**Folding quadcopter with a gimballed laser scanner**

**Who and why**
- Survey firms that map quarries, forest and building land. On foot a site takes days; from the air it should take a morning.

**Targets**
- 5,000 a year.
- Take-off mass at most 9 kg, with 2.7 kg of payload, scanner included.
- 30 minutes in the air with the scanner.
- Peak lift at least 1.5 times the weight at 9 kg.
- Open, without propellers: within 900 x 730 mm, to stand in a van's load bay.
- The scanner looks from the horizon to straight down, all round. On the ground it clears the floor by 20 mm however it points.
- Points true to 10 cm from 50 m up.

**In the field**
- Arms fold, legs come off and batteries change by hand, without tools. A battery change must not restart the aircraft.
- Survives a 3 g landing at 9 kg, and a 30 N push on the end of an unlocked arm.
- -10 to 40 °C, dust, and rain to IPX3 (IEC 60529).

**Safety**
- No voltage above 60 V DC. Battery housings to UL 94 V-0.

**Must fit**
- Our 50 mm payload bayonet: 11 contacts, 17 V, 4 A.
- The laser module we buy: 48 x 48 x 72 mm, 290 g, 16 W.

**Cost**
- Selling price under €20,000. Mechanical parts made to our drawings: €450 an aircraft at most.

**The maker**
- We assemble in house and have printers, mills, lathes and sheet-metal machines. Regular suppliers mould, cast, forge, extrude, stamp, cut foam, lay up composites and make boards.

The designer's answer:

**What 9 kg asks of four rotors**

At 9 kg each rotor lifts 9 × 9.81 / 4 = 22 N. I size everything outboard of the hull for a peak of 40 N a rotor.

The propeller is 533 mm across. Ideal hover power is T^1.5/√(2ρA) = 140 W a rotor. At a figure of merit of 0.7 the shaft needs 200 W, and at about 3,270 rpm that is 0.58 N m. The motor is rated 0.6 N m and peaks at 1.1; 40 N asks for about 1.06. Both margins are thin and need a thrust stand.

A 457 mm propeller would raise rotor power by 17% and cut the time to empty from 31 to about 27 minutes. A 610 mm one, with the same 64 mm between discs, would make the aircraft 741 mm long, over the limit.

The motors hang under their pods, so the tops are free for antennas. Upright motors would sweep that space. The two satellite antennas stand on the rear pods, about 650 mm apart, and so also give heading.

**Energy below 60 V**

Twelve lithium cells in series give 52.8 V when full; fourteen would give 61.6 V. Six would double the current: at 9 kg one pack alone must give 27 A, which would become 54 A through a 50 A connector.

Each of the two packs holds 46.2 V × 5.935 Ah = 274 Wh. They slide in from the rear on rails. One lever, 56 by 20 mm, overlaps each pack by 16 mm when level and clears both when upright. It saves a latch, but one failure would free both packs. Each pack therefore needs a catch of its own that holds it without the lever. Each pack has its own switches, so the other can hold the bus during a change.

The scanner hangs 132 mm ahead of the four rotors' common centre. The cells, 43 mm behind it, nearly balance it: 0.93 × 132 = 123 against 2.42 × 43 = 104 kg mm.

**A hull that clamps its arms**

The hull is two die-cast A380 shells, 257 by 112 mm, with 1.6 mm walls. Milling the lower one would start from a 1.7 kg block, which the cost aim rules out at 5,000 a year. Carbon plates would be lighter, but would need separate seats, walls and seals. I accept the heavier casting.

The shells stand 0.3 mm apart on a silicone bead, so the twelve M3 screws clamp the 20 mm spigots of arms and legs instead of closing on each other. The tower above is moulded in PA6-GF30 and the top cover in PC.

**An arm that folds without shaking**

A front rotor stands 294 mm from its hinge, so the hinge sees 40 × 0.294 = 11.8 N m. A catch that left this to the hinge pins would use bearings only 11.5 mm apart. Their 0.03 mm of play would become about 0.8 mm at the rotor.

Instead a 52 mm sleeve slides over both halves and twists a quarter turn. Ramped lugs draw it onto a 6° cone. Moulded in PA6-GF30, it sees 11.8 N m / 2,005 mm³ = 6 MPa.

The stub is 7075. Its spigot carries 40 × 0.364 = 14.6 N m at the hull, or 20 MPa. The arm is a bought carbon tube, 22 by 20 mm, at 28 MPa where the root's spigot ends inside it. Its rivets sit at the sides, where bending is least.

The hinge axes lean 16°. The rear arms fold first and downward, and the front arms fold over them. Disc springs hold a folded arm by friction. Two short pins replace a through pin and leave 8 mm between them for cables.

**Keeping the scanner steady and off the ground**

The bayonet socket hangs on four silicone dampers, each with a slack wire rope beside it. Below it, pan, roll and tilt axes meet near the head's centre of mass. Each has the same direct-drive motor, 0.1 N m rated and 0.2 peak.

One millimetre of imbalance in the head takes less than 0.93 × 9.81 × 0.001 = 0.01 N m. Pan works hardest when the aircraft pitches. Roughly 0.25 kg of arm, yoke and roll motor sits some 60 mm behind its axis, and at 25° that takes 0.06 N m.

The axes cross 102 mm above the ground, and the head reaches less than 77 mm from that point. The legs lean out 23° and set the skids 366 mm apart. They plug into cast sockets and lock with a quarter-turn collar.

**Heat and rain together**

The laser sheds 16 W, so it is bolted to a finned casting that closes the head. The fan sits outside the sealed room. At its free flow of 11 m³/h the air warms by about 4 K. In the tower, a fan draws air through meshed gills, along an extruded heat sink and out through the belly. Each motor drive lies on its motor's base, which cools it.

**How the pieces are made**

- Hull shells, sockets, brackets, gimbal arms and head are die-cast, with drafted walls and drilled holes.
- Covers, pods, blades and battery cases are moulded, the cases in PC-ABS V0.
- Hinge and motor parts are turned, where bearing seats and fits decide.
- Heat sink and yoke bar are cut from extrusions; hub plates are stamped; thermal pads and most foam gaskets are die-cut.
- Tubes, bearings, motor stators and magnet rings, gimbal motors, sensors, fans and fasteners are bought.

**Cables**

Two AWG18 wires a pole feed each arm, which draws 6.3 A in the hover at 9 kg. They pass through the open hinge and the tube, between rubber bushes. Slip rings with eleven ways carry supply, CAN, Ethernet and the time pulse through the gimbal.

**Assembly and service**

The belly sensor and the power board go into the lower shell first, then wired arms, leg sockets and motors. The deck closes on them with the flight board and fan already fitted. Tower, top cover, legs, mount, gimbal and propellers follow. Four screws open the top cover. A stub comes out only after the deck is lifted.

**Check against the brief**

- 5,000 a year: to be tested in a pilot run.
- Size: met, about 783 x 664 mm against 900 x 730.
- Mass and payload: missed. The budget is 7.23 kg with scanner, but my sum of parts and wire is about 8.0 kg. At 9 kg that leaves 1.0 kg beside the scanner, not 1.77, so payload is about 1.9 kg, not 2.7. The aircraft must lose 0.77 kg in all, and thinner cast walls won't do it alone: 0.4 mm off the hull's 75,000 mm² or so saves 0.08 kg. The lightly stressed stubs, the pods, tower and battery cases must give weight too; if they can't, would the buyer accept less payload?
- Flight time: to be tested, and a likely miss. At 8.0 kg I expect 27 × (8/9)^1.5 = 23 A, so 548 / (46.2 × 23) h = 31 minutes to empty. With a tenth kept for landing, 28 remain. Thirty need about 7.7 kg, so 0.3 kg must go for this alone. With all 0.77 kg gone, at 7.23 kg, 27 × (7.23/9)^1.5 = 19.4 A leaves 33, if the thrust stand bears out the figure of merit.
- Lift: to be tested; 160 / 88 = 1.8 on paper.
- Scanner's view: missed in part. Tilt from +30° to -120° and pan of ±320° reach every direction asked for, but the fixed legs and skids stand in the view to the sides. Legs that swing up in flight would add mass and drives; would the buyer accept turning the aircraft instead?
- Ground clearance: not shown. It is about 25 mm at the worst angle as drawn, but the dampers sag under the scanner and their ropes have 6 mm of slack. The dampers must be stiff enough to sag less than 5 mm.
- Accuracy: to be tested, and in doubt. 10 cm at 50 m is 0.11°, and the head tilts that far when front and rear dampers differ by 0.26 mm, which the inertial board on the tower can't see. Before release the head needs an inertial sensor of its own, or an error budget that does without.
- Folding, legs and batteries by hand: met as drawn; the packs' own catches must open by hand too. Battery change without restart: to be tested.
- 3 g landing: to be tested. Each leg takes 132 N, and its tube sees 31 MPa before allowing for the pin holes, which pierce it on the stretched side.
- 30 N on an unlocked arm: to be tested; the hinge pins see about 115 MPa.
- Temperature, dust and rain: to be tested.
- 60 V: met by the full packs, at 52.8 V; peaks when a pack connects or a motor brakes are to be tested. V-0 housings: not shown until the PC-ABS grade is listed V-0 at the cases' 1.6 mm walls.
- Bayonet and laser module: both fit. The 17 V supply gives 1.9 A, or 32 W. Laser, camera and fan take 21 W; whether the rest feeds the three gimbal motors must be worked out. It misses the bayonet's 4 A. Its converter, fuse, lead and connectors must be sized for 4 A, since the lead's two supply contacts at the bayonet take only 1 A each, and the added heat worked out.
- Cost: not costed. Cast shells, moulded covers, bought tubes and stubs shared between front and rear serve it.

**What comes next**

The model below has none of these changes yet. Items 1 to 4 hold up its release, and so would a no to item 5.

1. Secure each pack separately, and test it with the lever open.
2. Weigh every part and lighten the aircraft.
3. Bring the payload supply up to the bayonet's rating.
4. Choose dampers that sag less than 5 mm, and give the head an inertial sensor or an error budget that does without.
5. Put both questions to the buyer.

design.py (build123d, millimetres) builds the pieces and their assembly, and ends with product, the parts list, where each made piece names the folder of its shop programs. Its other words: bodies: what moves as one, the first standing still; joins: how the copies of a body hold; joints: a tree, each at 0 in the pose drawn; stops: copies that meet at the end of a range; order: each copy with the way it comes from, and how far; show: about six seconds of the product at work; yearly: how many are made in a year; spec: the ratings, loads, sizes and flows of such a product; drives: what moves each axis; tools: tool points with their payload; balances: it walks, flies, swims or balances; harnesses: wires and cables with their ends, holds and runs, cut to length. Part 1 of 4:

FILE: design.py
"""Folding survey quadcopter with a gimballed laser scanner. The nose points to -y, the aircraft's left is +x."""
import math
from functools import cache

from build123d import *


X, Y, Z = Vector(1, 0, 0), Vector(0, 1, 0), Vector(0, 0, 1)
CUT, KEEP = Mode.SUBTRACT, Mode.INTERSECT
PITCH = {2: 0.4, 2.5: 0.45, 3: 0.5}  # ISO metric coarse threads
CLEAR = {2: 2.4, 2.5: 2.9, 3: 3.4}  # ISO 273 clearance holes
WALL, SHELL = 1.6, 1.8  # castings and small mouldings; large mouldings
SHUT_OFF = 5  # degrees off the pull, where cavity and core shut on a step of the parting
GLUE_GAP = 0.15  # on the diameter of a moulded seat
BLEND, CORNER = 3, 0.8  # radii of the creases that show, and of inside corners

# Hull: the deck stands off the centre frame by a sealed gap, so that its screws clamp the spigots of the arms and legs
BELLY_Z, BILGE_Z, SEAM_Z, SHEER_Z, DECK_Z = 244, 254, 266, 273, 281
HULL_X, NOSE_Y, SEAM_GAP = 56, -135, 0.3
HULL_PLAN = [(31, NOSE_Y, 6), (HULL_X, -92, 8), (HULL_X, 90, 8), (33, 122, 6)]  # left half: x, y, corner radius
BILGE_INSET, SHEER_INSET = 8, 3
FLOOR_Z, CEILING_Z = BELLY_Z + WALL, DECK_Z - WALL
SPIGOT_D, SPIGOT_LENGTH, SPIGOT_BORE = 20, 28, 10
SADDLE_IN, SADDLE_SPAN, REST_IN = 13, 15, 24
SEAT_THICK, SADDLE_THICK, CROWN_WIDE, CROWN_DEEP = 4, 2.6, 16, 7
CROSSBAR_HALF, CROSSBAR_FOOT, CROSSBAR_TOP, CROSSBAR_REACH = 2.8, -7, 2, 19.5  # keeps a leg from swinging fore and aft
BOSS_D, BEAM, BEAM_X, BEAM_DEEP = 6, 2, 24, 7
MESHES, MESH_SIZE, MESH_THICK = [(38, 48), (-38, 48)], (17, 46, 2), 0.4
BELLY_VENTS = [(x, y + 6 * k) for x, y in MESHES for k in range(-3, 4)]
GROMMET_Y, GROMMET_D = -80, 8
HATCH_Y, HATCH_SIZE = -66, (20, 7, 3)
PILOT_CAMERA_D = 16

# Tower, roof and top cover
ROOF_Z, COVER_Z, EAVES_Z, TOP_Z = 380, 382, 402, 408
TOWER_FOOT = [(29, -131, 6), (47, -100, 8), (51, -80, 8), (49, -51.4, 3), (42.3, -51.4, 3), (42.3, -68.2, 1), (25.7, -68.2, 1), (25.7, -51.4, 3),
              (8.5, -51.4, 3), (8.5, 112, 4)]  # the wall closes round a niche for the battery socket
TOWER_HEAD = [(33.5, -141, 6), (50.5, -103, 8), (54, -80, 8), (52, -49.5, 3), (40.3, -49.5, 3), (40.3, -66.2, 1), (27.7, -66.2, 1), (27.7, -49.5, 3),
              (10.5, -49.5, 3), (10.5, 113.5, 4)]
ROOF_PLAN = [(35, -143, 8), (53, -104, 10), (56, -80, 10), (56, 97, 10), (50, 116, 8)]
ROOF_X, ROOF_FRONT, ROOF_REAR = ROOF_PLAN[2][0], ROOF_PLAN[0][1], ROOF_PLAN[-1][1]
LID_Z = TOP_Z - SHELL
TOWER_HATCH = [(23, -123, 3), (33.5, -105, 3), (33.5, -76, 2), (18, -76, 2), (18, -59, 2)]
TOWER_SCREWS = [(42, -88), (-42, -88), (0, 10), (0, 95)]
GATE_Y, GATE_WELL_D, GATE_WELL_DEEP = -30, 8, 0.8  # keeps the stump of the tower's sprue off the deck
COVER_SCREWS = [(side * 33, y) for y in (-40, 88) for side in (1, -1)]
COVER_BOSS_Z, GASKET, GASKET_WIDE, GASKET_ROOM = 390, 1.5, 2, 1
PORTS, BEACON_Y, BUTTON_Y = [(13, -48), (-13, -48)], 32, -8
BEACON_D, BUTTON_D, PORT_SIZE = 14, 11, (13, 7, 3)
SPINE_VENTS = range(292, 334, 3)  # slits that a 1 mm wire doesn't pass
GILL_Y, GILL_Z, GILL_SLOT, GILL_STEPS, GILL_MESH = -75, 322, (4.5, 12, 1), range(-28, 29, 14), (8, 73, 1)
ROOF_PANEL = (-42, 42, -82, 100, 8)

# Stereo and infrared sensor bars
SHORT_BASE, LONG_BASE, SENSOR_Z, SIDE_SENSOR_Y, UP_SENSOR_Y = 44, 122, 392, -12, -100
DOWN_SENSOR_Y = 81
SENSOR_HIGH, SENSOR_DEEP, LENS_D, LENS_PROUD, RANGER_SIZE = 10, 5, 9, 5.5, (16, 8)
SENSOR_BOSS, SENSOR_SCREW_IN = 4.3, 9

# Batteries and their latch
PACK_X, PACK_FRONT, PACK_REAR = 12, -49, 119
PACK_WIDE, PACK_HIGH, PACK_SEAM, PACK_BEVEL = 60, 93, 22, 51
RAIL_X, RAIL_WIDE, RAIL_HIGH = PACK_X + PACK_SEAM, 4, 2.8
RAIL_FRONT, RAIL_REAR, LEAD_IN, LEAD_IN_LONG = -36, 111, 2.5, 12
PACK_Z = DECK_Z + RAIL_HIGH + PACK_HIGH / 2
CUSHION, CUSHION_THICK, CUSHION_X, PACK_STOPS = (10, 30, 1), 2, 18, (18, 45.5)  # they take the push of a pack
CELLS, CELL_THICK, CELL_HIGH, CELL_FRONT, CELL_REAR = 12, 4, 84, -27, 113
PACK_BOARD_Y, PACK_BOARD_SIZE = -33, (48, 80)
CELL_TABS = [(8, 32), (8, -32)]  # plus and minus, across and up the pack
CELL_TAPS = [(46, 2.54 * k) for k in range(-5, 6)]
BLADE_CONTACTS, BLADE_PIN, GUIDE_PINS, GUIDE_PIN_D = range(-16, 17, 8), 2.6, (-23, 23), 3
PLUG_WINDOW = (6, 2 * GUIDE_PINS[1] + 6.2)
GAUGE_Y, GAUGE_LAMPS, PIPE_D = -39, (-9, -3, 3, 9), 3
SOCKET_Y, SOCKET_SIZE, SOCKET_TOP, SOCKET_FOOT = -58, (12, 16, 1), 358, 7
SOCKET_NECK_Y, SOCKET_NECK = -52, (12, 28, 1)  # fills the window by which the deck passes the blades
SOCKET_SCREWS = [(side * RAIL_X, y) for side in (1, -1) for y in (-63, -29)]
SOCKET_PINS = [(0, -39, BLADE_PIN), (-3, -46, 1.2), (0, -46, 1.2), (3, -46, 1.2), (0, -53, BLADE_PIN)]  # from the lowest blade up
LATCH_Z, LATCH_Y, LATCH_SIZE = 345, PACK_REAR + 0.05, (56, 20, 13)
LATCH_DOG_R, LATCH_DOG, LATCH_INSERT = 6.8, (4, 2.8), 5.7
DETENT_R, PLUNGER_D, PLUNGER_LONG, BALL_D, DETENT_DEEP = 7.5, 5, 6, 4, 0.7

# Boards and cooling
BOARD = 1.6
POWER_BOARD, POWER_BOARD_Z = (-27, 27, -58, 50), 250
POWER_PLAN = [(25, POWER_BOARD[2], 1.5), (25, -68, 3), (41, -68, 3), (41, -24, 3), (POWER_BOARD[1], -24, 2), (POWER_BOARD[1], POWER_BOARD[3], 3)]
RADIO_Y, RADIO_SIZE, RADIO_EAR, RADIO_HIGH, RADIO_SOCKET = 6, (52, 42, 3), 2, 7, (0, -10)
POWER_SCREWS = [(side * 22, RADIO_Y + y) for y in (-17, 17) for side in (1, -1)]
BELLY_BEACON_Y = 0
SINK_Y, SINK_WIDE, SINK_HIGH, SINK_BASE, FIN_HIGH = -88, 64, 80, 3, 12
FAN_Z, FAN_SIZE, FAN_DEEP, FAN_PITCH = 330, 40, 10, 32
SHROUD_WIDE, SHROUD_DEEP, SHROUD_WALL = 38, 5, 1.4
PAD_THICK, PAD_ROOM = 1.5, 1.2  # thermal pads are squeezed by a fifth
INERTIAL_BOARD, INERTIAL_Y, BALLAST_THICK, ISOLATOR = (-16, 16, -12, 12), -8, 3, (4, 4, 5)
FLIGHT_BOARD, FLIGHT_BOARD_Z = (-32, 32, -38, 38), 330
FLIGHT_SCREWS = [(side * 27, v) for v in (-32, 25) for side in (1, -1)]
VISION_BOARD, VISION_BOARD_Z = (-24, 24, -66, 62), 397.4
VISION_SCREWS = [(side * 19, y) for y in (-28, 56) for side in (1, -1)]

# Sockets on the boards, and their pins
VOLTS, ROTOR_AMPS, PACK_AMPS = 46.2, 6.3, 27  # the hover at 9 kg, on one pack
ARM_SOCKET_X, DRIVE_SOCKET_X, SIDE_SOCKET_Y = 17, 14, 20
FLIGHT_SOCKETS = dict(link=(11, -24), supply=(-11, -24), vision=(-14, 32), inertial=(2, 32), fan=(15, 32))
SCANNER_SOCKETS = dict(tilt=(-17, -3), lidar=(16, -3), camera=(0, 8), fan=(0, 16))
ETHERNET = ["TXP", "TXN", "RXP", "RXN"]
ARM_PINS = ["GND", "GND", "MOTOR_L", "VARM", "VARM", "MOTOR_H"]
SUPPLY_PINS = [*["+5V"] * 3, "CAN_H", "CAN_L", *["GND"] * 3, "WAKE"]
LINK_PINS = ["MOTOR_H", "MOTOR_L", "LOAD_H", "LOAD_L", "GND", "RADIO_TX", "RADIO_RX", "GNSS1_TX", "GNSS1_RX", "GNSS2_TX", "PULSE", "LAMP"]
BLADE_NETS = ["GND", "CAN_L", "WAKE", "CAN_H", "VBAT"]
PILOT_PINS, FAN_PINS = ["+5V", *(f"PILOT_{line}" for line in ETHERNET), "GND", "GND"], ["+5V", "FAN_RETURN"]
SENSOR_PINS = ["+5V", "+5V", "CAN_H", "CAN_L", "GND", "GND"]
VISION_PINS, INERTIAL_PINS = [*SENSOR_PINS, "WAKE"], ["+3V3", "SCL1", "SDA1", "GND", "SCL2", "SDA2", "GND"]
PAYLOAD_PINS = ["+17V", "+17V", "LOAD_H", "LOAD_L", *(f"UP_{line}" for line in ETHERNET), "PPS", "GND", "GND"]
LIDAR_PINS = ["+17V", "+17V", *(f"LIDAR_{line}" for line in ETHERNET), "PPS", "GND", "GND"]
CAMERA_PINS = ["+5V", "+5V", *(f"CAMERA_{line}" for line in ETHERNET), "TRIGGER", "EXPOSED", "GND", "GND"]

# Arms: seat in the hull, heading, dihedral, hinge to rotor
FRONT_ARM = dict(seat=(42, -116), heading=-30, dihedral=1, reach=294)
REAR_ARM = dict(seat=(45, 105), heading=36, dihedral=-1, reach=258)
STUB_LENGTH, HINGE_LEAN, FOLD = 70, 16, 106  # the rear arms fold down, then the front arms up and over them
TUBE_D, TUBE_BORE = 22, 20
KNUCKLE_D, KNUCKLE_FLAT, KNUCKLE_GAP = 29, 13, 14
PIN_D, PIN_HEAD_D, PIN_OFFSET, PIN_FOOT, PIN_TOP, BUSH_D = 6, 7, 4, 4, 12.4, 7
CABLE_SLOT, INNER_CHEEK, OUTER_CHEEK, FORK_END = 4, 7.5, 8.6, 9  # from the hinge's middle
STUB_D, STUB_FLANGE_D, STUB_BORE = 26, 34, 16
SLEEVE_HALF, SLEEVE_D, SLEEVE_LUG, SLEEVE_TRAVEL = 26, 36, 4, 49
SLEEVE_BORE = KNUCKLE_D + 0.05
CONE_START, CONE_ANGLE, CONE_TIGHT = 21, 6, 0.02  # the twist draws the sleeve tight on the root's cone
RING_CORD, RING_ROOM = 2, 1.6  # friction O-rings of 50 Shore A, squeezed by a fifth
LUG_R, LUG_HALF, LUG_FLANK, LUG_RAMP, LUG_ROOM_D = KNUCKLE_FLAT + 0.2, 2.4, 17, 0.6, 30  # the sleeve's lugs
STOP_PIN_D, STOP_PIN_ANGLES = 3, (90 - LUG_FLANK, 180 + LUG_FLANK)
ROOT_END, ROOT_SPIGOT, ROOT_BORE, CABLE_BUSH = 36, 30, 16, 6
RIVET_D, RIVET_HOLE, ROOT_RIVET_X, POD_RIVET_X = 2.4, 2.5, 52, -29
POD_THROAT, POD_RIBS = 18, (-45, -38)

# Motor pods, from the tube's axis and the rotor's. Rows: z, inboard x, outboard x, width
POD_ROWS = [(-28, -24, 31.5, 41), (-18, -15, 31.2, 38), (-6, -8, 30.8, 36), (17, -2, 30, 33)]
FRONT_POST_ROWS = [(17, -2, 30, 33), (22, 1.5, 29.8, 31.5), (30, 6.5, 29.5, 29), (42, 9, 29, 27), (88, 14, 27, 20)]
REAR_POST_ROWS = [(17, -2, 30, 33), (22, 1.5, 29.8, 31.5), (30, 5, 29.5, 29.5)]
POD_TOP, POD_RIM, POD_SHOULDER, POD_CROWN, POD_MOUTH, TUBE_END = 17, -33, -27.5, -23, -45, -14
CAP_X, CAP_Z, CAP_HIGH, CAP_D, CAP_TOP_D = 17.5, 30, 40, 42, 37
LAMP_Z, LAMP_X, LAMP_SIZE = -2, 32.5, (15, 25)
GUIDE_X, GUIDE_HIGH = 26, 25
ANTENNA_X, ANTENNA_D, RTK_LEAD_X, ANTENNA_FOOT = 22, 6, 13, {"Front": 12, "Rear": 4}

# Motors and propellers
MOTOR_D, STATOR_D, STATOR_BORE, STACK_TOP, STACK = 67, 60, 19, -40, 9
SLOTS, POLES = 24, 28
BASE_THICK, POD_SCREW_R, LIMITER_D, LIMITER_HIGH = 4, 27.5, 4, 5
POD_SCREW_Z, DRIVE_Z = POD_RIM + LIMITER_HIGH, POD_RIM + PAD_ROOM
SHAFT_D, BEARING_D, BEARING_WIDE = 6, 15, 5  # ball bearing 696
BEARING_SEAT = BEARING_D - 0.015
BEARING_TOP, BEARING_FOOT = POD_RIM, -50
MAGNET_TOP, MAGNET_FOOT, BELL_RIM, BELL_FOOT, HUB_Z = -38, -50, -52.5, -55.5, -58
BELL_PILOT_D, BELL_VENT_R, BELL_VENT_D = 64.6, 21, 13
DRIVE_BOARD_D, PHASE_R, PHASE_ANGLES = 62, 21, (150, 180, 210)
HUB_PLATE, HUB_WIDE, HUB_SCREW_R, PIVOT_R = 2, 18, 8, 21
SPACER_D, SPACER_HIGH, WASHER = 6, 5.5, 0.5
WAVE_HIGH = WASHER + 0.2
BLADE_ROOT = SPACER_HIGH - 2 * WASHER
PROP_D, BLADE_FOLD, BLADE_STOW = 533, 120, 30
# Blade rows: from the pivot, chord, pitch angle, thickness, sweep, rise
BLADE_ROWS = [(3, 15, 0, 4, 0, 0), (16, 23, 3, 4.2, 0, -0.1), (33, 34, 17, 4.6, -3, -2.2), (50, 44, 24, 4.3, -5, -4), (75, 46, 21, 3.8, -5, -3.5),
              (110, 41, 17, 3.4, -4, -2), (150, 34, 13.5, 2.9, -3, -0.5), (190, 27, 11, 2.4, -3, 1), (225, 20, 9.5, 2, -4, 2), (PROP_D / 2 - PIVOT_R, 10, 9, 1.5, -7, 2.5)]
BLADE_EDGE = 0.8  # the least wall that fills

# Legs, measured down the leg from the socket's knee
KNEE_OUT, LEG_LEAN, LEG_D, SKID_D, SKID_LENGTH = 19, 23, 20, 16, 322
SKID_PAD_D, SKID_PAD_LENGTH, SKID_PAD_DEEP = 24, 44, 40
LEG_LENGTH = (SEAM_Z - SKID_PAD_D / 2) / math.cos(math.radians(LEG_LEAN))
BARREL_D, BAYONET_D, BAYONET_FLAT, LEG_TOP = 30, 27, 12, -12
LUG_TOP, LUG_FOOT, BARREL_END, STOP_RING = -36, -40, -50, 6
COLLAR_D, COLLAR_WINGS = 32, 50
LEG_KEY, LEG_KEY_HIGH = 10, 4.8
COLLAR_LIP = BARREL_END - STOP_RING - RING_ROOM
TEE_LONG, TEE_HIGH, TEE_FLOOR = 56, 38, 10
LEG_PIN_D, LEG_PIN_LONG, TEE_PIN_Z = 2, 24, 26

# Damped mount
PAN_Y, PAN_POSE, TILT_Z = -132, -20, 102
SPIDER, SPIDER_ARM, SPIDER_DRAFT, EYE_D, EYE_HOLE = 5, 7.5, 1, 16, 7
DAMPER_R, DAMPER_Z, DAMPER_LENGTH, DAMPER_LEAN, DAMPER_HEADINGS = 83, 190, 26, 20, (-42, 222, 63, 117)
HANGER_Z, HANGER_BORE, HANGER_SCREW_R = 217.5, 45, 26
BRACKET_SCREWS = [(side * 10, y) for y in (-117, -99) for side in (1, -1)]
BRACKET_BAR_Y = -168
ROPE_IN, ROPE_D, ROPE_HOLE, ROPE_SLACK = 9.5, 1, 2, 6  # a safety rope beside each damper

# Gimbal, from the point where the three axes cross, and scanner, from the middle of its case
SERVO_D, SERVO_HIGH = 36, 14
SERVO_HUB_D, SERVO_HUB, SERVO_SCREW_R, SERVO_PLUG, SERVO_FLAT = 16, 6, 11, 4.3, 4
HEAD_WIDE, HEAD_HIGH, HEAD_FRONT, HEAD_SEAM, HEAD_REAR, HEAD_FACE = 62, 100, -48, 20, 52, 2.4
CHEEK_X = HEAD_WIDE / 2 + 0.5
AXES_Y, AXES_Z = -1.5, 5.5  # the axes cross in the scanner's centre of mass
YOKE_X, YOKE_Y, YOKE_BAR, LINK_DEEP, LID = CHEEK_X + SERVO_HIGH, 80, (10, 30), 9, 1.5
ROLL_Y = YOKE_Y + YOKE_BAR[0] / 2 + SERVO_HIGH
PAN_Z, PAN_KNEE, PAN_SLOPE, PAN_ARM_DEEP = 86, 22, 30, 10
PAN_HOUSING_D, PAN_HOUSING_BORE, PAN_HOUSING_TOP, PAN_WEB = 42, 38, 112, 2
PLUG_SCREW_Z, PLUG_SCREW_ANGLES = PAN_HOUSING_TOP - 3, (90, 210, 330)
YOKE_ARM_PLAN = [(-20, -21, 19.5), (YOKE_Y + 6, -16, 4), (YOKE_Y + 6, 16, 4), (-20, 21, 19.5)]
YOKE_LID_SCREWS = [(-15.5, 0), (68, 10.5)]
PAN_ARM_PLAN = [(22, -20, 19.5), (10, ROLL_Y + 8, 2)]
ROLL_CUP_PLAN = [(25, -20, 19.5), (12.5, 43.7, 4)]
ROLL_LID_SCREWS, PAN_LID_SCREWS = [(0, -15.5), (10, 23)], [(0, -15.5), (9.5, 66)]
WINDOW_Z, WINDOW_SIZE, CAMERA_AT, CAMERA_GLASS_D, EYE_AT, EYE_GLASS_D = 20, (53, 51), (-5, -24), 26, (18, -19), 10
LIDAR_SIZE, LIDAR_REAR, BACK_WALL, HEAD_FIN, HEAD_FIN_PITCH, HEAD_FAN_Y = 48, 27, 2.6, 1.5, 8, 41
SCANNER_BOARD, SCANNER_BOARD_Z, CARD_X, CARD_Y = (-27, 27, -44, 27), -41.6, 18.2, 9
LIDAR_SCREWS = [(side * 20, z) for z in (0, 36) for side in (1, -1)]
CAMERA_SCREWS, CAMERA_POSTS, LIDAR_POSTS = [(-18, -4), (8, -4)], [(-19, -19), (19, -19)], [(-14, 22), (14, 22)]
TAB_X, TAB_Y = 14, HEAD_SEAM - 4


# ---------------------------------------------------------------- places

def polar(radius, angle):
    return radius * math.cos(math.radians(angle)), radius * math.sin(math.radians(angle))


def slope(angle):
    return math.tan(math.radians(angle))


def facing(at, way, x=None):
    """A place whose z points along way."""
    return Location(Plane(at, x_dir=x, z_dir=way))


def point(place, x=0, y=0, z=0):
    return [round(v, 4) for v in (place * Pos(x, y, z)).position]


def heading(place, way):
    return [round(v, 6) for v in (place * Pos(way)).position - place.position]


class Arm:
    """One corner of the aircraft: its seat in the hull, its hinge, its pod and its rotor."""

    def __init__(self, name, side, spin, prop_angle, seat, heading, dihedral, reach):
        self.name, self.side, self.spin, self.front = name, side, spin, seat[1] < 0
        self.heading = heading if side > 0 else 180 - heading
        self.seat = Pos(side * seat[0], seat[1], SEAM_Z) * Rot(Z=self.heading) * Rot(Y=-dihedral)
        self.fold_way = side if self.front else -side
        self.hinge = self.seat * Pos(X=STUB_LENGTH) * Rot(X=side * HINGE_LEAN + 180 * (self.fold_way < 0))
        self.pod = self.seat * Pos(X=STUB_LENGTH + reach)
        self.cable_bushes = {"stub": self.seat * Pos(X=CABLE_BUSH / 2 - SPIGOT_LENGTH - 2), "pod": self.pod * Pos(X=TUBE_END + CABLE_BUSH / 2)}
        self.tube = self.seat * Pos(X=STUB_LENGTH)
        self.root_rivets = [self.tube * facing((ROOT_RIVET_X, way * TUBE_D / 2, 0), Y * way) for way in (1, -1)]
        self.pod_rivets = [self.pod * facing((POD_RIVET_X, way * (TUBE_D / 2 + 3), 0), Y * way) for way in (1, -1)]
        self.prop_angle = prop_angle - self.heading
        self.rotor = self.pod * Rot(Z=self.prop_angle)
        self.pivots = [self.rotor * Rot(Z=a) * Pos(PIVOT_R, 0, HUB_Z - HUB_PLATE - SPACER_HIGH / 2) for a in (0, 180)]


ARMS = [Arm("front left", 1, -1, -19, **FRONT_ARM), Arm("front right", -1, 1, -28, **FRONT_ARM),
        Arm("rear left", 1, 1, 34, **REAR_ARM), Arm("rear right", -1, -1, -40, **REAR_ARM)]
KNEE = Pos(X=KNEE_OUT) * Rot(Y=-LEG_LEAN)
LEG_SEATS = [Rot(Z=a) * Pos(HULL_X, 0, SEAM_Z) for a in (0, 180)]
LEGS = [seat * KNEE for seat in LEG_SEATS]
SEATS = [arm.seat for arm in ARMS] + LEG_SEATS
HULL_SCREWS = [point(seat, -SADDLE_IN, side * SADDLE_SPAN)[:2] for seat in SEATS for side in (1, -1)]
SPIGOT_SCREWS, SPIGOT_RESTS = ([point(seat, -inward)[:2] for seat in SEATS] for inward in (SADDLE_IN, REST_IN))
PACKS = [Pos(Z=PACK_Z) * Rot(Y=a) * Pos(X=PACK_X) for a in (0, 180)]
LATCH = facing((0, LATCH_Y, LATCH_Z), Y, X)
FRONT_SENSOR = facing((0, ROOF_FRONT + 5, SENSOR_Z), -Y, X)
REAR_SENSOR = facing((0, ROOF_REAR - 6, SENSOR_Z), Y, -X)
SIDE_SENSORS = [facing((side * (ROOF_X - 6), SIDE_SENSOR_Y, SENSOR_Z), X * side, Y * side) for side in (1, -1)]
UP_SENSOR = facing((0, UP_SENSOR_Y, LID_Z - SENSOR_BOSS), Z, X)
DOWN_SENSOR = facing((0, DOWN_SENSOR_Y, FLOOR_Z + SENSOR_BOSS), -Z, Y)
WALL_SENSORS = [(FRONT_SENSOR, SHORT_BASE), (REAR_SENSOR, SHORT_BASE), *((place, LONG_BASE) for place in SIDE_SENSORS)]
SHROUD = facing((0, SINK_Y - SINK_BASE - FIN_HIGH, FAN_Z), -Y, X)
FAN = SHROUD * Pos(Z=SHROUD_DEEP)
FAN_SCREWS = [(u * FAN_PITCH / 2, v * FAN_PITCH / 2) for u in (1, -1) for v in (1, -1)]
FLIGHT = facing((0, SINK_Y + PAD_ROOM, FLIGHT_BOARD_Z), Y, -X)
PACK_BOARD = facing((0, PACK_BOARD_Y, 0), -Y, X)
RADIO = Pos(0, RADIO_Y, POWER_BOARD_Z + BOARD + SPACER_HIGH)
INERTIAL = Pos(0, INERTIAL_Y, COVER_Z + ISOLATOR[2] + BALLAST_THICK)
DETENT = LATCH * Pos(Y=DETENT_R)
POD_SCREWS = [polar(POD_SCREW_R, a) for a in (60, 120, 240, 300)]
SERVO_SCREWS = [polar(SERVO_SCREW_R, a) for a in range(45, 360, 90)]
HANGER_SCREWS = [polar(HANGER_SCREW_R, a) for a in range(0, 360, 90)]
MOUNT = Pos(Y=PAN_Y)
DAMPERS = [Rot(Z=a) * Pos(DAMPER_R, 0, DAMPER_Z) * Rot(Y=DAMPER_LEAN) for a in DAMPER_HEADINGS]
HEAD = MOUNT * Pos(Z=TILT_Z) * Rot(Z=PAN_POSE)
CASE = HEAD * Pos(0, -AXES_Y, -AXES_Z)
HEAD_FAN = facing((0, HEAD_FAN_Y, 0), Y, X)
CARD_SLOT = facing((HEAD_WIDE / 2, CARD_Y, SCANNER_BOARD_Z + BOARD + 1), X, Y)
PAN_SERVO = HEAD * facing((0, 0, PAN_Z + SERVO_HIGH), -Z, Y)
ROLL_SERVO = HEAD * facing((0, ROLL_Y, 0), -Y, Z)
TILT_SERVO = HEAD * facing((-YOKE_X, 0, 0), X, Y)
SERVOS = [PAN_SERVO, ROLL_SERVO, TILT_SERVO]
SERVO_ROTORS = [PAN_SERVO, ROLL_SERVO * Rot(Z=90), TILT_SERVO]
IDLER = HEAD * facing((YOKE_X, 0, 0), -X, Y)
YOKE_ARMS = [HEAD * facing((side * YOKE_X, 0, 0), X * side, Y) for side in (1, -1)]
ROLL_CUP = facing((0, ROLL_Y, 0), Y, -X)


# ---------------------------------------------------------------- features, which work on the part being built

def pegs(points, way, d, length, draft=0, mode=Mode.ADD):
    """A pattern of round bosses or holes, d across at their start and narrowing by the draft."""
    with Locations([facing(at, way) for at in points]):
        if draft:
            Cone(d / 2, d / 2 - length * slope(draft), length, align=(Align.CENTER, Align.CENTER, Align.MIN), mode=mode)
        else:
            Cylinder(d / 2, length, align=(Align.CENTER, Align.CENTER, Align.MIN), mode=mode)


def peg(at, way, d, length, draft=0, mode=Mode.ADD):
    pegs([at], way, d, length, draft, mode)


def level(points, z):
    return [(x, y, z) for x, y in points]


def block(x0, x1, y0, y1, z0, z1, mode=Mode.ADD):
    with Locations(((x0 + x1) / 2, (y0 + y1) / 2, (z0 + z1) / 2)):
        Box(abs(x1 - x0), abs(y1 - y0), abs(z1 - z0), mode=mode)


def rim(corners, z=0):
    """The lines and arcs through corners (x, y, radius)."""
    points, turns = [Vector(x, y, z) for x, y, _ in corners], []
    for before, at, after, (*_, radius) in zip(points[-1:] + points[:-1], points, points[1:] + points[:1], corners):
        a, b = (before - at).normalized(), (after - at).normalized()
        half = math.acos(a.dot(b)) / 2
        turns.append((at + a * (radius / math.tan(half)), at + (a + b).normalized() * (radius / math.sin(half) - radius), at + b * (radius / math.tan(half))))
    edges = []
    for turn, following, (*_, radius) in zip(turns, turns[1:] + turns[:1], corners):
        edges += ([Edge.make_three_point_arc(*turn)] if radius else []) + [Edge.make_line(turn[2], following[0])]
    return edges


def outline(corners, place=Pos()):
    return place * Face(Wire(rim(corners)))


def oblong(x0, x1, y0, y1, radius):
    return [(x1, y0, radius), (x1, y1, radius), (x0, y1, radius), (x0, y0, radius)]


def centred(wide, high, radius):
    return oblong(-wide / 2, wide / 2, -high / 2, high / 2, radius)


def both_sides(half):
    return half + [(-x, y, radius) for x, y, radius in reversed(half)]


def inset(corners, by):
    """An anticlockwise outline, moved inward."""
    moved = []
    for before, (x, y, radius), after in zip(corners[-1:] + corners[:-1], corners, corners[1:] + corners[:1]):
        a, b = (Z.cross(Vector(q[0] - p[0], q[1] - p[1]).normalized()) for p, q in ((before, (x, y)), ((x, y), after)))
        shift = (a + b) * (by / (1 + a.dot(b)))
        moved.append((x + shift.X, y + shift.Y, radius and max(radius - math.copysign(1, a.cross(b).Z) * by, min(radius / 2, 0.8))))
    return moved


def flank(lower, upper):
    """The face between two edges: flat or conical wherever it can be."""
    a, b, c, d = lower @ 0, lower @ 1, upper @ 1, upper @ 0
    if lower.geom_type == GeomType.LINE:
        if (b - a).normalized().cross((c - d).normalized()).length < 1e-8:
            return Face(Wire.make_polygon([a, b, c, d]))
    elif (upper.arc_center - lower.arc_center).cross(Z).length < 1e-7:
        return Face.revolve(Edge.make_line(a, d), math.degrees(lower.length / lower.radius), Axis(lower.arc_center, (lower % 0).cross(lower % 1)))
    return Face.make_surface_from_curves(lower, upper)


def crease(body, z):
    """The edges of a body that lie at one height."""
    return [edge for edge in body.edges() if all(abs((edge @ t).Z - z) < 1e-5 for t in (0, 1))]


def junction(body, *parts):
    """The edges along which the parts of a body meet."""
    skins = [part.shell() for part in parts]
    return [edge for edge in body.edges() if all(skin.distance_to(edge @ 0.5) < 1e-3 for skin in skins)]


def tiers(levels, place=Pos()):
    """A ruled loft through outlines at rising heights: (z, corners), or (z, corners, radius) where the crease is blended."""
    rims = [rim(corners, z) for z, corners, *_ in levels]
    flanks = [flank(*pair) for lower, upper in zip(rims, rims[1:]) for pair in zip(lower, upper)]
    body = Solid(Shell([Face(Wire(rims[0])), *flanks, Face(Wire(rims[-1]))]))
    for z, _, *blend in levels:
        if any(blend):
            body = body.fillet(*blend, crease(body, z))
    return place * body


def pad(place, wide, high, radius, length, draft=0, mode=Mode.ADD):
    """An oblong pad, rib or window along the z of a place, or of each of several, narrowing by the draft."""
    corners = centred(wide, high, radius)
    solid = tiers([(0, corners), (length, inset(corners, length * slope(draft)))])
    add([at * solid for at in (place if isinstance(place, list) else [place])], mode=mode)


def turned(profile, place=Pos(), mode=Mode.ADD):
    """A profile of (radius, z), revolved about the place's z."""
    revolve(place * Face(Wire.make_polygon([(r, 0, z) for r, z in profile])), Axis(place), mode=mode)


ALONG_X = Rot(Y=90)
ALONG_Y = facing((0, 0, 0), Y, -X)


def ring(outer, bore, z0, z1, place=Pos(), mode=Mode.ADD):
    turned([(bore / 2, z0), (outer / 2, z0), (outer / 2, z1), (bore / 2, z1)], place, mode)


def plain(at, along, d, depth, **more):
    return dict(at=list(at), along=list(along), d=d, depth=depth, **more)


def tapped(at, along, size, depth):
    return plain(at, along, round(size - PITCH[size], 2), depth + 3 * PITCH[size], tap=size, tap_depth=depth)


def drilled(holes):
    """Drilled, reamed and tapped holes, each with the drill's point."""
    tools = []
    for hole in holes:
        r, depth = hole.get("ream", hole["d"]) / 2, hole["depth"]
        mouth = [(hole["tap"] / 2, -0.3), (hole["tap"] / 2, hole["tap_depth"]), (r, hole["tap_depth"])] if "tap" in hole else [(r, -0.3)]
        with BuildPart() as tool:
            turned([(0, -0.3), *mouth, (r, depth), (0, depth + r * slope(31))], facing(hole["at"], hole["along"]))
        tools.append(tool.part)
    add(tools, mode=CUT)


def smooth(rows, count):
    """Rows at even steps, on curves that pass through the given ones and never overshoot them."""
    rates = [[(v - u) / (b[0] - a[0]) for u, v in zip(a, b)] for a, b in zip(rows, rows[1:])]
    slopes = [rates[0], *([2 * p * q / (p + q) if p * q > 0 else 0 for p, q in zip(a, b)] for a, b in zip(rates, rates[1:])), rates[-1]]
    even = []
    for i in range(count):
        s = rows[0][0] + (rows[-1][0] - rows[0][0]) * i / (count - 1)
        k = max(j for j in range(len(rows) - 1) if rows[j][0] <= s)
        h = rows[k + 1][0] - rows[k][0]
        t = (s - rows[k][0]) / h
        even.append([(1 + 2 * t) * (1 - t) ** 2 * a + t * (1 - t) ** 2 * h * p + t * t * (3 - 2 * t) * b + t * t * (t - 1) * h * q
                     for a, b, p, q in zip(rows[k], rows[k + 1], slopes[k], slopes[k + 1])])
    return even


# ---------------------------------------------------------------- fuselage

def sensor_screws(base):
    return [side * (base / 2 - SENSOR_SCREW_IN) for side in (1, -1)]


def sensor_windows(place, base):
    pegs([point(place, side * base / 2, 0, 1) for side in (1, -1)], heading(place, Z), LENS_D + 0.2, 9, -2, CUT)
    pad(place * Pos(Z=1), RANGER_SIZE[0] + 0.2, RANGER_SIZE[1] + 0.2, 3, 9, -2, CUT)


def frame_body(wall=0):
    plan = both_sides(HULL_PLAN)
    return tiers([(BELLY_Z + wall, inset(plan, BILGE_INSET + 0.5 * wall), CORNER), (BILGE_Z + 0.35 * wall, inset(plan, 0.35 + 1.1 * wall), BLEND - wall),
                  (SEAM_Z, inset(plan, wall))])


def deck_body(wall=0):
    plan = both_sides(HULL_PLAN)
    return tiers([(SEAM_Z, inset(plan, wall)), (SHEER_Z - 0.2 * wall, inset(plan, 0.2 + 1.1 * wall), BLEND),
                  (DECK_Z - wall, inset(plan, SHEER_INSET + 0.7 * wall), CORNER)])


def saddles(way, depth, room, crowned=False):
    """A box round each spigot: a pad behind the wall, a rib with a screw boss at both ends, and two webs between them."""
    def places(inward, across=0):
        return [facing((*point(seat, -inward, across)[:2], SEAM_Z), way, (*heading(seat, X)[:2], 0)) for seat in SEATS]

    with BuildPart() as ribs:
        pad(places(SADDLE_IN / 2, SADDLE_SPAN) + places(SADDLE_IN / 2, -SADDLE_SPAN), SADDLE_IN, WALL, 0, depth, -1.5)
        pad(places(0), 2 * SEAT_THICK, 2 * SADDLE_SPAN, 0, depth, -1.5)
        if crowned:  # thrust and landings press the spigots upward
            pad([place * Pos(Z=depth - CROWN_DEEP) for place in places(SADDLE_IN / 2)], SADDLE_IN, CROWN_WIDE, 0, CROWN_DEEP, -1.5)
        add(room, mode=KEEP)
        pad(places(SADDLE_IN), SADDLE_THICK, 2 * SADDLE_SPAN, 0, depth, -1.5)
        pegs(level(HULL_SCREWS, SEAM_Z), way, BOSS_D, depth, -1.5)
    return ribs.part


def crossbar(section, seat=Pos()):
    return tiers([(-CROSSBAR_REACH, section), (0, inset(section, -0.37)), (CROSSBAR_REACH, section)], seat * Pos(X=-SADDLE_IN) * Rot(X=90))


def spigot_seats():
    for seat in SEATS:
        peg(point(seat, 2), heading(seat, -X), SPIGOT_D, SPIGOT_LENGTH + 2, mode=CUT)
    for seat in LEG_SEATS:  # beds for the crossbars
        add(crossbar(both_sides([(CROSSBAR_HALF + 0.7, CROSSBAR_FOOT, 0), (CROSSBAR_HALF + 1, 0, 0), (CROSSBAR_HALF + 0.8, CROSSBAR_TOP, 0)]), seat), mode=CUT)
    peg((0, NOSE_Y - 1, SEAM_Z), Y, PILOT_CAMERA_D, 6, mode=CUT)


FRAME_HOLES = [*(plain((x, y, BELLY_Z), Z, CLEAR[3], SEAM_Z - BELLY_Z + 1) for x, y in HULL_SCREWS),
               *(plain((x, y, BELLY_Z), Z, CLEAR[3], 14) for x, y in SPIGOT_SCREWS),
               *(plain((x, y, BELLY_Z), Z, CLEAR[3], 7) for x, y in SOCKET_SCREWS),
               *(plain((x, y, SEAM_Z - SPIGOT_D / 2 + 1), -Z, STOP_PIN_D - 0.2, 7, ream=STOP_PIN_D - 0.02) for x, y in SPIGOT_RESTS[:4]),
               *(tapped((x, y, BELLY_Z), Z, 3, 7.5) for x, y in BRACKET_SCREWS + POWER_SCREWS),
               *(tapped((0, DOWN_SENSOR_Y + v, BELLY_Z), Z, 2, 6.5) for v in sensor_screws(SHORT_BASE))]


def frame_casting():
    with BuildPart() as frame:
        add(frame_body())
        add(frame_body(WALL), mode=CUT)
        add(saddles(-Z, SEAM_Z - BELLY_Z - 1, frame_body(WALL / 2)))
        pegs(level(SPIGOT_SCREWS + SPIGOT_RESTS, BELLY_Z + 1), Z, BOSS_D + 0.8, 13, 2)
        pegs(level(BRACKET_SCREWS + POWER_SCREWS + SOCKET_SCREWS, POWER_BOARD_Z), -Z, BOSS_D, 5, -3)
        pegs([point(DOWN_SENSOR, v) for v in sensor_screws(SHORT_BASE)], -Z, 4.6, SENSOR_BOSS + 0.5, -3)
        pad([Pos(side * 13, -5, BELLY_Z + 1) for side in (1, -1)], WALL, 170, 0.5, 2.2, 3)  # keel ribs
        pad([Pos(side * (POWER_BOARD[1] + 1.3), 22.5, BELLY_Z + 1) for side in (1, -1)], BEAM, 88, 0.5, 5.5, 1.5)  # stringers beside the board
        spigot_seats()
        sensor_windows(DOWN_SENSOR, SHORT_BASE)
        pad([Pos(x, y, BELLY_Z - 0.1) for x, y in BELLY_VENTS], 12, 3.6, 1, WALL + 0.2, 4, CUT)
        for y, d in ((GROMMET_Y, GROMMET_D), (BELLY_BEACON_Y, BEACON_D)):
            peg((0, y, FLOOR_Z), -Z, d, WALL, -4, CUT)
    return frame.part


def make_centre_frame():
    with BuildPart() as frame:
        add(frame_casting())
        drilled(FRAME_HOLES)
    return frame.part


SINK_SCREWS = [(side * FAN_PITCH / 2, SINK_Y - 7) for side in (1, -1)]
DECK_HOLES = [*(tapped((x, y, SEAM_Z + SEAM_GAP), Z, 3, 9.5) for x, y in HULL_SCREWS),
              *(tapped((x, y, DECK_Z), -Z, 3, 7.5) for x, y in TOWER_SCREWS),
              *(plain((x, y, DECK_Z), -Z, CLEAR[3], 2.5) for x, y in SINK_SCREWS)]


def battery_rails(z, way):
    """Two ribs beside each pack's seam flange, flared at their mouth."""
    near, far, end = RAIL_WIDE / 2 + 0.3, RAIL_WIDE / 2 + 2.1, RAIL_REAR - 4
    plan = [(far, RAIL_FRONT, 0.6), (far, end - LEAD_IN_LONG, 3), (far + LEAD_IN, end, 0.6), (near + LEAD_IN, end, 0.6), (near, end - LEAD_IN_LONG, 3), (near, RAIL_FRONT, 0.6)]
    rib = tiers([(0, plan), (RAIL_HIGH - 0.4, inset(plan, 0.17))], Rot(Y=90 - 90 * way.Z))
    add([Pos(x, 0, z) * one for x in (RAIL_X, -RAIL_X) for one in (rib, rib.mirror(Plane.YZ))])


def deck_casting():
    with BuildPart() as deck:
        add(deck_body())
        add(deck_body(WALL), mode=CUT)
        add(saddles(Z, DECK_Z - SEAM_Z - 1, deck_body(WALL / 2), crowned=True))
        pad([facing((side * BEAM_X, 10, DECK_Z - 1), -Z, X) for side in (1, -1)], BEAM, 116, 0.5, BEAM_DEEP, 1.5)  # beams past the legs' seats
        pad([facing((0, side * SADDLE_SPAN, DECK_Z - 1), -Z, X) for side in (1, -1)], 2 * (HULL_X - SADDLE_IN), BEAM, 0.5, BEAM_DEEP, 1.5)
        pegs(level(TOWER_SCREWS, DECK_Z - 6.5), Z, BOSS_D, 5.5, -3)
        battery_rails(DECK_Z, Z)
        pad([Pos(side * x, PACK_FRONT - 1.35, DECK_Z) for x in PACK_STOPS for side in (1, -1)], 7, 1.8, 0.6, 9, 1.5)
        spigot_seats()
        block(-HULL_X, HULL_X, NOSE_Y, -NOSE_Y, SEAM_Z, SEAM_Z + SEAM_GAP, CUT)
        pad(Pos(0, HATCH_Y, CEILING_Z - 0.1), *HATCH_SIZE, WALL + 0.2, -4, CUT)
        pad(Pos(0, SINK_Y - SINK_BASE - 8, CEILING_Z - 0.1), 25, 15, 2, WALL + 0.2, -4, CUT)  # the fan blows down into the hull
        pad([Pos(side * RAIL_X, SOCKET_NECK_Y, CEILING_Z - 1) for side in (1, -1)], *SOCKET_NECK, WALL + 1.1, -4, CUT)
    return deck.part


def make_deck():
    with BuildPart() as deck:
        add(deck_casting())
        drilled(DECK_HOLES)
    return deck.part


def tower_body(wall=0):
    return tiers([(DECK_Z + wall, inset(both_sides(TOWER_FOOT), wall), wall and CORNER), (COVER_Z, inset(both_sides(TOWER_HEAD), wall))])


def tower_wall(corner, x, y, z):
    """The place nearest to a point on the wall that follows a corner, and its twin on the right."""
    a, b, c = Vector(*TOWER_FOOT[corner][:2], DECK_Z), Vector(*TOWER_FOOT[corner + 1][:2], DECK_Z), Vector(*TOWER_HEAD[corner][:2], COVER_Z)
    out = (b - a).cross(c - a).normalized()
    at = Vector(x, y, z) - out * (Vector(x, y, z) - a).dot(out)
    return [facing(*(Vector(side * v.X, v.Y, v.Z) for v in (at, out, b - a))) for side in (1, -1)]


GASKET_Z, GASKET_WINDOW = COVER_Z - GASKET_ROOM, inset(both_sides(ROOF_PLAN), SHELL + 0.2)
GILLS, CUSHIONS = tower_wall(2, TOWER_FOOT[2][0], GILL_Y, GILL_Z), tower_wall(7, CUSHION_X, PACK_FRONT, PACK_Z)


def gasket_face(margin):
    return outline(inset(both_sides(ROOF_PLAN), margin), Pos(Z=GASKET_Z)) - outline(GASKET_WINDOW, Pos(Z=GASKET_Z))


def make_cover_gasket():
    with BuildPart() as gasket:
        extrude(gasket_face(0), GASKET)
    return gasket.part


def make_foam_ring(window):
    with BuildPart() as gasket:
        extrude(outline(inset(window, -GASKET_WIDE)) - outline(window), GASKET)
    return gasket.part


def make_hull_seal():
    """A dispensed bead in the seam, and behind the shoulder of each spigot."""
    plan = both_sides(HULL_PLAN)
    with BuildPart() as seal:
        for seat in SEATS:
            peg(point(seat, SEAM_GAP), heading(seat, -X), SPIGOT_D + 3, 2)
        add([frame_body(), deck_body()], mode=CUT)
        extrude(Pos(Z=SEAM_Z) * (outline(plan) - outline(inset(plan, WALL))), SEAM_GAP)
        for seat in SEATS:
            peg(point(seat, 2), heading(seat, -X), SPIGOT_D, 6, mode=CUT)
        peg((0, NOSE_Y - 1, SEAM_Z), Y, PILOT_CAMERA_D, 6, mode=CUT)
    return seal.part


def sheet(size, thick):
    with BuildPart() as blank:
        pad(Pos(), *size, thick)
    return blank.part


def make_vent_mesh():
    return sheet(MESH_SIZE, MESH_THICK)


def make_gill_mesh():
    return sheet(GILL_MESH, MESH_THICK)


def make_battery_cushion():
    return sheet(CUSHION, CUSHION_THICK)


def make_tower():
    roof, hatch = both_sides(ROOF_PLAN), both_sides(TOWER_HATCH)
    with BuildPart() as tower:
        add(tower_body())
        add(tiers([(ROOF_Z, inset(roof, 0.3)), (COVER_Z, roof)]))
        fillet(tower.faces().filter_by(Plane.XY).filter_by_position(Axis.Z, ROOF_Z - 0.1, ROOF_Z + 0.1)[0].inner_wires()[0].edges(), SHELL / 2)
        add(tiers([(COVER_Z, GASKET_WINDOW), (COVER_Z + 2, inset(roof, SHELL + 0.35))]))  # lip that locates the cover
        add(tiers([(COVER_Z, inset(roof, SHELL + 1.5)), (COVER_Z + 2, inset(roof, SHELL + 1.4))]), mode=CUT)
        extrude(gasket_face(-1), GASKET_ROOM, mode=CUT)
        battery_rails(ROOF_Z, -Z)
        peg((0, LATCH_Y, LATCH_Z), -Y, 9, 7.5, -2)  # the latch's boss, its stop dog and the web between them
        pad(facing((0, LATCH_Y + 2.5, LATCH_Z + LATCH_DOG_R), -Y, X), *LATCH_DOG, 0.6, 10, -1)
        pad(facing((0, LATCH_Y - 0.3, LATCH_Z + 5), -Y, X), 2.6, 2.4, 0, 7.2, -1)
        peg(point(DETENT, z=-0.2), -Y, PLUNGER_D + 2.6, 7, -2)
        add(tower_body(SHELL), mode=CUT)
        peg((0, GATE_Y, DECK_Z + SHELL), Z, GATE_WELL_D + SHELL, GATE_WELL_DEEP, 55)
        peg((0, GATE_Y, DECK_Z), Z, GATE_WELL_D, GATE_WELL_DEEP, 55, CUT)
        add(tiers([(DECK_Z + SHELL, inset(hatch, -3.6)), (DECK_Z + SHELL + GASKET_ROOM, inset(hatch, -2.6))]))  # the gasket's seat
        add(tiers([(DECK_Z, inset(hatch, -2.1)), (DECK_Z + GASKET_ROOM, inset(hatch, -2.05))]), mode=CUT)
        add(tiers([(DECK_Z, inset(hatch, -0.1)), (DECK_Z + SHELL + GASKET_ROOM, hatch)]), mode=CUT)
        pad([gill * Pos(0, v, -SHELL - 0.3) for gill in GILLS for v in GILL_STEPS], *GILL_SLOT, SHELL + 0.6, -7, CUT)
        pegs(level(TOWER_SCREWS, DECK_Z), Z, CLEAR[3], SHELL, mode=CUT)
        pegs(level(COVER_SCREWS, COVER_BOSS_Z), -Z, 5.8, COVER_BOSS_Z - COVER_Z, -1)
        pegs(level(COVER_SCREWS, COVER_BOSS_Z), -Z, 2.4, 8.6, 0.5, CUT)
        peg((0, LATCH_Y, LATCH_Z), -Y, 4, 6.2, mode=CUT)  # for an M3 heat-set insert
        peg(point(DETENT, z=-0.2), -Y, PLUNGER_D + GLUE_GAP, PLUNGER_LONG, mode=CUT)
        pad([facing((0, 109, z), Y, X) for z in SPINE_VENTS], 8, 0.85, 0.3, 6, -2, CUT)
    return tower.part


def cover_body(wall=0):
    roof = both_sides(ROOF_PLAN)
    return tiers([(COVER_Z, inset(roof, wall)), (EAVES_Z - 0.3 * wall, inset(roof, 0.7 + wall), BLEND - wall),
                  (TOP_Z - 1.5 - 0.8 * wall, inset(roof, 3 + 0.7 * wall), BLEND - wall), (TOP_Z - wall, inset(roof, 7 + 0.1 * wall))])


COVER_POSTS = [*(point(place, u, SENSOR_HIGH / 2, -SENSOR_DEEP / 2) for place, base in WALL_SENSORS for u in sensor_screws(base)),
               *(point(UP_SENSOR, u) for u in sensor_screws(SHORT_BASE)), *level(VISION_SCREWS, VISION_BOARD_Z + BOARD)]

def make_top_cover():
    with BuildPart() as cover:
        add(cover_body())
        for place, base in WALL_SENSORS:  # a hood round each lens
            d, proud = (17, 6.5) if place is FRONT_SENSOR else (14, 6)
            for side in (1, -1):
                turned([(0, 1), (d / 2, 1), (d / 2 - 0.8, proud + 0.5), (d / 2 - 1.3, proud + 1), (0, proud + 1)], place * Pos(X=side * base / 2) * Rot(Z=-90))
        add(cover_body(SHELL), mode=CUT)
        for x, y, z in COVER_POSTS:
            peg((x, y, z), Z, 4.4, LID_Z - z + 0.3, -1)
            peg((x, y, z), Z, 1.75, min(LID_Z - z + 0.7, 7.5), 0.5, CUT)
        pegs(level(COVER_SCREWS, COVER_BOSS_Z), Z, 9.4, LID_Z - COVER_BOSS_Z + 0.3, -1)
        pegs(level(COVER_SCREWS, COVER_BOSS_Z + SHELL), Z, 6.4, TOP_Z - COVER_BOSS_Z, -1, CUT)
        pegs(level(COVER_SCREWS, COVER_BOSS_Z), Z, 3.2, SHELL, mode=CUT)
        for place, base in WALL_SENSORS + [(UP_SENSOR, SHORT_BASE)]:
            sensor_windows(place, base)
        panel = oblong(*ROOF_PANEL)  # the seam round the roof's panel
        add(tiers([(TOP_Z - 0.4, inset(panel, -0.4)), (TOP_Z, inset(panel, -0.6))]) - tiers([(TOP_Z - 0.4, inset(panel, 0.4)), (TOP_Z, inset(panel, 0.6))]), mode=CUT)
        for x, y in PORTS:  # room for a USB-C plug's overmould
            pad(Pos(x, y, LID_Z), *PORT_SIZE, SHELL, mode=CUT)
        for y, d in ((BEACON_Y, BEACON_D), (BUTTON_Y, BUTTON_D)):
            peg((0, y, LID_Z), Z, d, SHELL, -2, CUT)
    return cover.part


def make_beacon_lens():
    r = BEACON_D / 2 - 0.1
    with BuildPart() as lens:
        with BuildSketch(Plane.XZ):
            with BuildLine():
                Polyline((r - 1.4, 0), (r - 1.3, -1.5), (r, -1.5), (r, 0), (r + 2, 0), (r + 2, 1))
                TangentArc((0, 4), (r + 2, 1), tangent=(1, 0))
                Line((0, 4), (0, 2))
                TangentArc((0, 2), (r - 1.4, 0), tangent=(1, 0))
            make_face()
        revolve()
    return lens.part


def make_port_cap():
    with BuildPart() as cap:
        pad(Pos(), 17, 11, 4, 1.2, 15)
        pad(Pos(Y=-6.5), 6, 4, 1.5, 0.8)  # finger tab
        add(tiers([(z, inset(centred(*PORT_SIZE), -over)) for z, over in ((0, 0.25), (SHELL + 0.1, 0.25), (SHELL + 0.4, 0.55), (SHELL + 1.2, -0.2))], Rot(X=180)))  # plug and bead
        pad(Rot(X=180), 10, 4, 1.5, SHELL + 1.2, mode=CUT)
    return cap.part


def make_power_button():
    r = BUTTON_D / 2 - 0.2
    with BuildPart() as button:
        turned([(0, -1.75), (1.8, -1.75), (2, 1.5), (r - 1.1, 1.5), (r - 1, -1), (r + 2.5, -1), (r + 2.5, 0), (r, 0), (r - 0.1, 2), (r - 0.8, 2.5), (0, 2.5)])
    return button.part


SINK_HOLES = [*(tapped((x, y, DECK_Z), Z, 3, 8) for x, y in SINK_SCREWS),
              *(tapped(point(SHROUD, u, v), Y, 3, 7.5) for u, v in FAN_SCREWS),
              *(tapped(point(FLIGHT, u, v), -Y, 3, 5.5) for u, v in FLIGHT_SCREWS)]


def sink_section():
    root, tip, edge = SINK_Y - SINK_BASE, SINK_Y - SINK_BASE - FIN_HIGH, SINK_WIDE / 2
    half = []
    for x, thick in ((2.7, 1.3), (8, 1.3), (FAN_PITCH / 2, 6), (23.8, 1.3)):
        half += [(x - thick / 2, root, 0.6), (x - thick / 2, tip, 0.5), (x + thick / 2, tip, 0.5), (x + thick / 2, root, 0.6)]
    half += [(edge - 1.5, root, 0.6), (edge - 1.5, tip, 0.5), (edge, tip, 0.5), (edge, SINK_Y + PAD_ROOM, 0.5), (23.5, SINK_Y + PAD_ROOM, 0.4), (23, SINK_Y, 0.4)]
    return outline(both_sides(half))


def make_heat_sink():
    with BuildPart() as sink:
        extrude(Pos(Z=DECK_Z) * sink_section(), SINK_HIGH)
        drilled(SINK_HOLES)
    return sink.part


SHROUD_PLAN = oblong(-SHROUD_WIDE / 2, SHROUD_WIDE / 2, DECK_Z - FAN_Z, DECK_Z + SINK_HIGH + SHROUD_WALL - FAN_Z, 0)


def shroud_room():
    plan = oblong(SHROUD_WALL - SHROUD_WIDE / 2, SHROUD_WIDE / 2 - SHROUD_WALL, DECK_Z - FAN_Z - 2, DECK_Z + SINK_HIGH - FAN_Z, 1.2)
    return tiers([(0, plan), (SHROUD_DEEP - SHROUD_WALL, inset(plan, 0.08), CORNER)])


def make_fan_shroud():  # closes the middle fins to a duct
    with BuildPart() as shroud:
        add(tiers([(0, SHROUD_PLAN), (SHROUD_DEEP, inset(SHROUD_PLAN, 0.1))]))
        add(shroud_room(), mode=CUT)
        pad(facing((0, SHROUD_PLAN[1][1] - SHROUD_WALL / 2, 0), -Z, X), SHROUD_WIDE, SHROUD_WALL, 0, FIN_HIGH + 1, 0.6)
        pegs(level(FAN_SCREWS, 0), Z, 5.4, SHROUD_DEEP - SHROUD_WALL, -1)
        pegs(level(FAN_SCREWS, 0), Z, 3.3, SHROUD_DEEP, 0.6, CUT)
        peg((0, 0, 0), Z, SHROUD_WIDE - 3, SHROUD_DEEP, 1, CUT)
    return shroud.part


GAP_PAD, LIDAR_PAD = (44, 56, 2), (34, 44, 2)
DRIVE_PAD_HOLES = [(0, 0, 17), *((x, y, LIMITER_D + 0.2) for x, y in POD_SCREWS), *((*polar(PHASE_R, a), 2) for a in PHASE_ANGLES)]
PHASE_HOLE, BOARD_CORNER = 4, 3


def make_flight_board_pad():
    return sheet(GAP_PAD, PAD_THICK)


def make_lidar_pad():
    return sheet(LIDAR_PAD, PAD_THICK)


def make_drive_board_pad():
    with BuildPart() as gap_pad:
        peg((0, 0, 0), Z, DRIVE_BOARD_D + 1, PAD_THICK)
        for x, y, d in DRIVE_PAD_HOLES:
            peg((x, y, 0), Z, d, PAD_THICK, mode=CUT)
    return gap_pad.part


def bare_board(edges, holes=(), thick=BOARD):
    with BuildPart() as board:
        extrude(outline(edges if isinstance(edges, list) else oblong(*edges, BOARD_CORNER)), thick)
        for x, y, d in holes:
            peg((x, y, 0), Z, d, thick, mode=CUT)
    return board.part


def make_power_board():
    pegs_of_sockets = [(side * ARM_SOCKET_X, y, 3) for side in (1, -1) for y in (POWER_BOARD[2] + 4.8, POWER_BOARD[3] - 4.8)]  # Micro-Fit 3.0
    pins = [(side * RAIL_X + x, y, d) for side in (1, -1) for x, y, d in SOCKET_PINS]
    return bare_board(both_sides(POWER_PLAN), [(x, y, 3.2) for x, y in POWER_SCREWS + SOCKET_SCREWS] + pegs_of_sockets + pins)


def make_inertial_board():
    return bare_board(INERTIAL_BOARD)


def make_inertial_ballast():  # on its four foam posts it swings at about 30 Hz, well below the rotors
    return bare_board(INERTIAL_BOARD, thick=BALLAST_THICK)


def make_flight_board():
    return bare_board(FLIGHT_BOARD, [(x, y, 3.2) for x, y in FLIGHT_SCREWS])


def make_vision_board():
    return bare_board(VISION_BOARD, [(x, y, 2.4) for x, y in VISION_SCREWS])


def make_scanner_board():
    return bare_board(SCANNER_BOARD, [(x, y, 2.7) for x, y in CAMERA_POSTS + LIDAR_POSTS])


PACK_BOARD_EDGES = (WALL + 0.2, WALL + 0.2 + PACK_BOARD_SIZE[0], -PACK_BOARD_SIZE[1] / 2, PACK_BOARD_SIZE[1] / 2)


def make_battery_board():
    return bare_board(PACK_BOARD_EDGES, [(x, y, 2.8) for x, y in CELL_TABS] + [(x, y, 1) for x, y in CELL_TAPS] + [(PACK_SEAM, y, BLADE_PIN) for y in BLADE_CONTACTS])


def make_drive_board():
    with BuildPart() as board:
        ring(DRIVE_BOARD_D, SHAFT_D + 2, 0, BOARD)
        for x, y in POD_SCREWS:
            peg((x, y, 0), Z, LIMITER_D + 0.2, BOARD, mode=CUT)
        for angle in PHASE_ANGLES:
            peg(polar(PHASE_R, angle), Z, 1.5, BOARD, mode=CUT)
    return board.part


# ---------------------------------------------------------------- batteries

ACROSS = facing((0, 0, 0), X, Y)
PACK_PLAN = oblong(PACK_FRONT, PACK_REAR, -PACK_HIGH / 2, PACK_HIGH / 2, 5)


def tray_body(wall=0):
    return tiers([(wall, inset(PACK_PLAN, wall + 0.4), CORNER + WALL - wall), (PACK_SEAM, inset(PACK_PLAN, wall))], ACROSS)


def pack_lid_body(wall=0):
    face = oblong(PACK_FRONT + 20, PACK_REAR - 13, -PACK_HIGH / 2 + 6, PACK_HIGH / 2 - 6, 5 - 0.6 * wall)
    return tiers([(PACK_SEAM, inset(PACK_PLAN, wall)), (PACK_BEVEL - 0.5 * wall, inset(PACK_PLAN, wall + 0.5), CORNER),
                  (PACK_WIDE - wall, inset(face, 0.4 * wall), CORNER)], ACROSS)


def seam_rails(way):
    """Half of the flange on which the pack slides, above and below; its nose is tapered."""
    root, top = PACK_HIGH / 2 - 1, PACK_HIGH / 2 + RAIL_HIGH
    plan = [(RAIL_REAR, root, 0), (RAIL_REAR, top, 1), (RAIL_FRONT + LEAD_IN_LONG, top, 3), (RAIL_FRONT, top - LEAD_IN, 0), (RAIL_FRONT, root, 0)]
    rail = tiers(sorted([(PACK_SEAM, plan), (PACK_SEAM + way.X * RAIL_WIDE / 2, inset(plan, 0.04))]), ACROSS)
    add([rail, rail.mirror(Plane.XY)])


def plug_window():
    pad(facing((PACK_SEAM, PACK_FRONT - 1, 0), Y, X), *PLUG_WINDOW, 0, 4.2, mode=CUT)


def make_battery_tray():
    with BuildPart() as tray:
        add(tray_body())
        seam_rails(-X)
        add(tray_body(WALL), mode=CUT)
        add(tiers([(PACK_SEAM, inset(PACK_PLAN, 0.75)), (PACK_SEAM + 1, inset(PACK_PLAN, 0.8))], ACROSS))  # tongue of the weld seam
        extrude(outline(inset(PACK_PLAN, WALL), ACROSS * Pos(Z=PACK_SEAM)), 1, mode=CUT)
        for y in (PACK_BOARD_Y + 0.8, PACK_BOARD_Y - BOARD - 0.8):  # slots for the board
            for side in (1, -1):
                pad(facing((1, y, side * (PACK_BOARD_SIZE[1] / 2 + 2)), X, Y), 1.4, 6.6, 0, 12, 0.6)
        plug_window()
    return tray.part
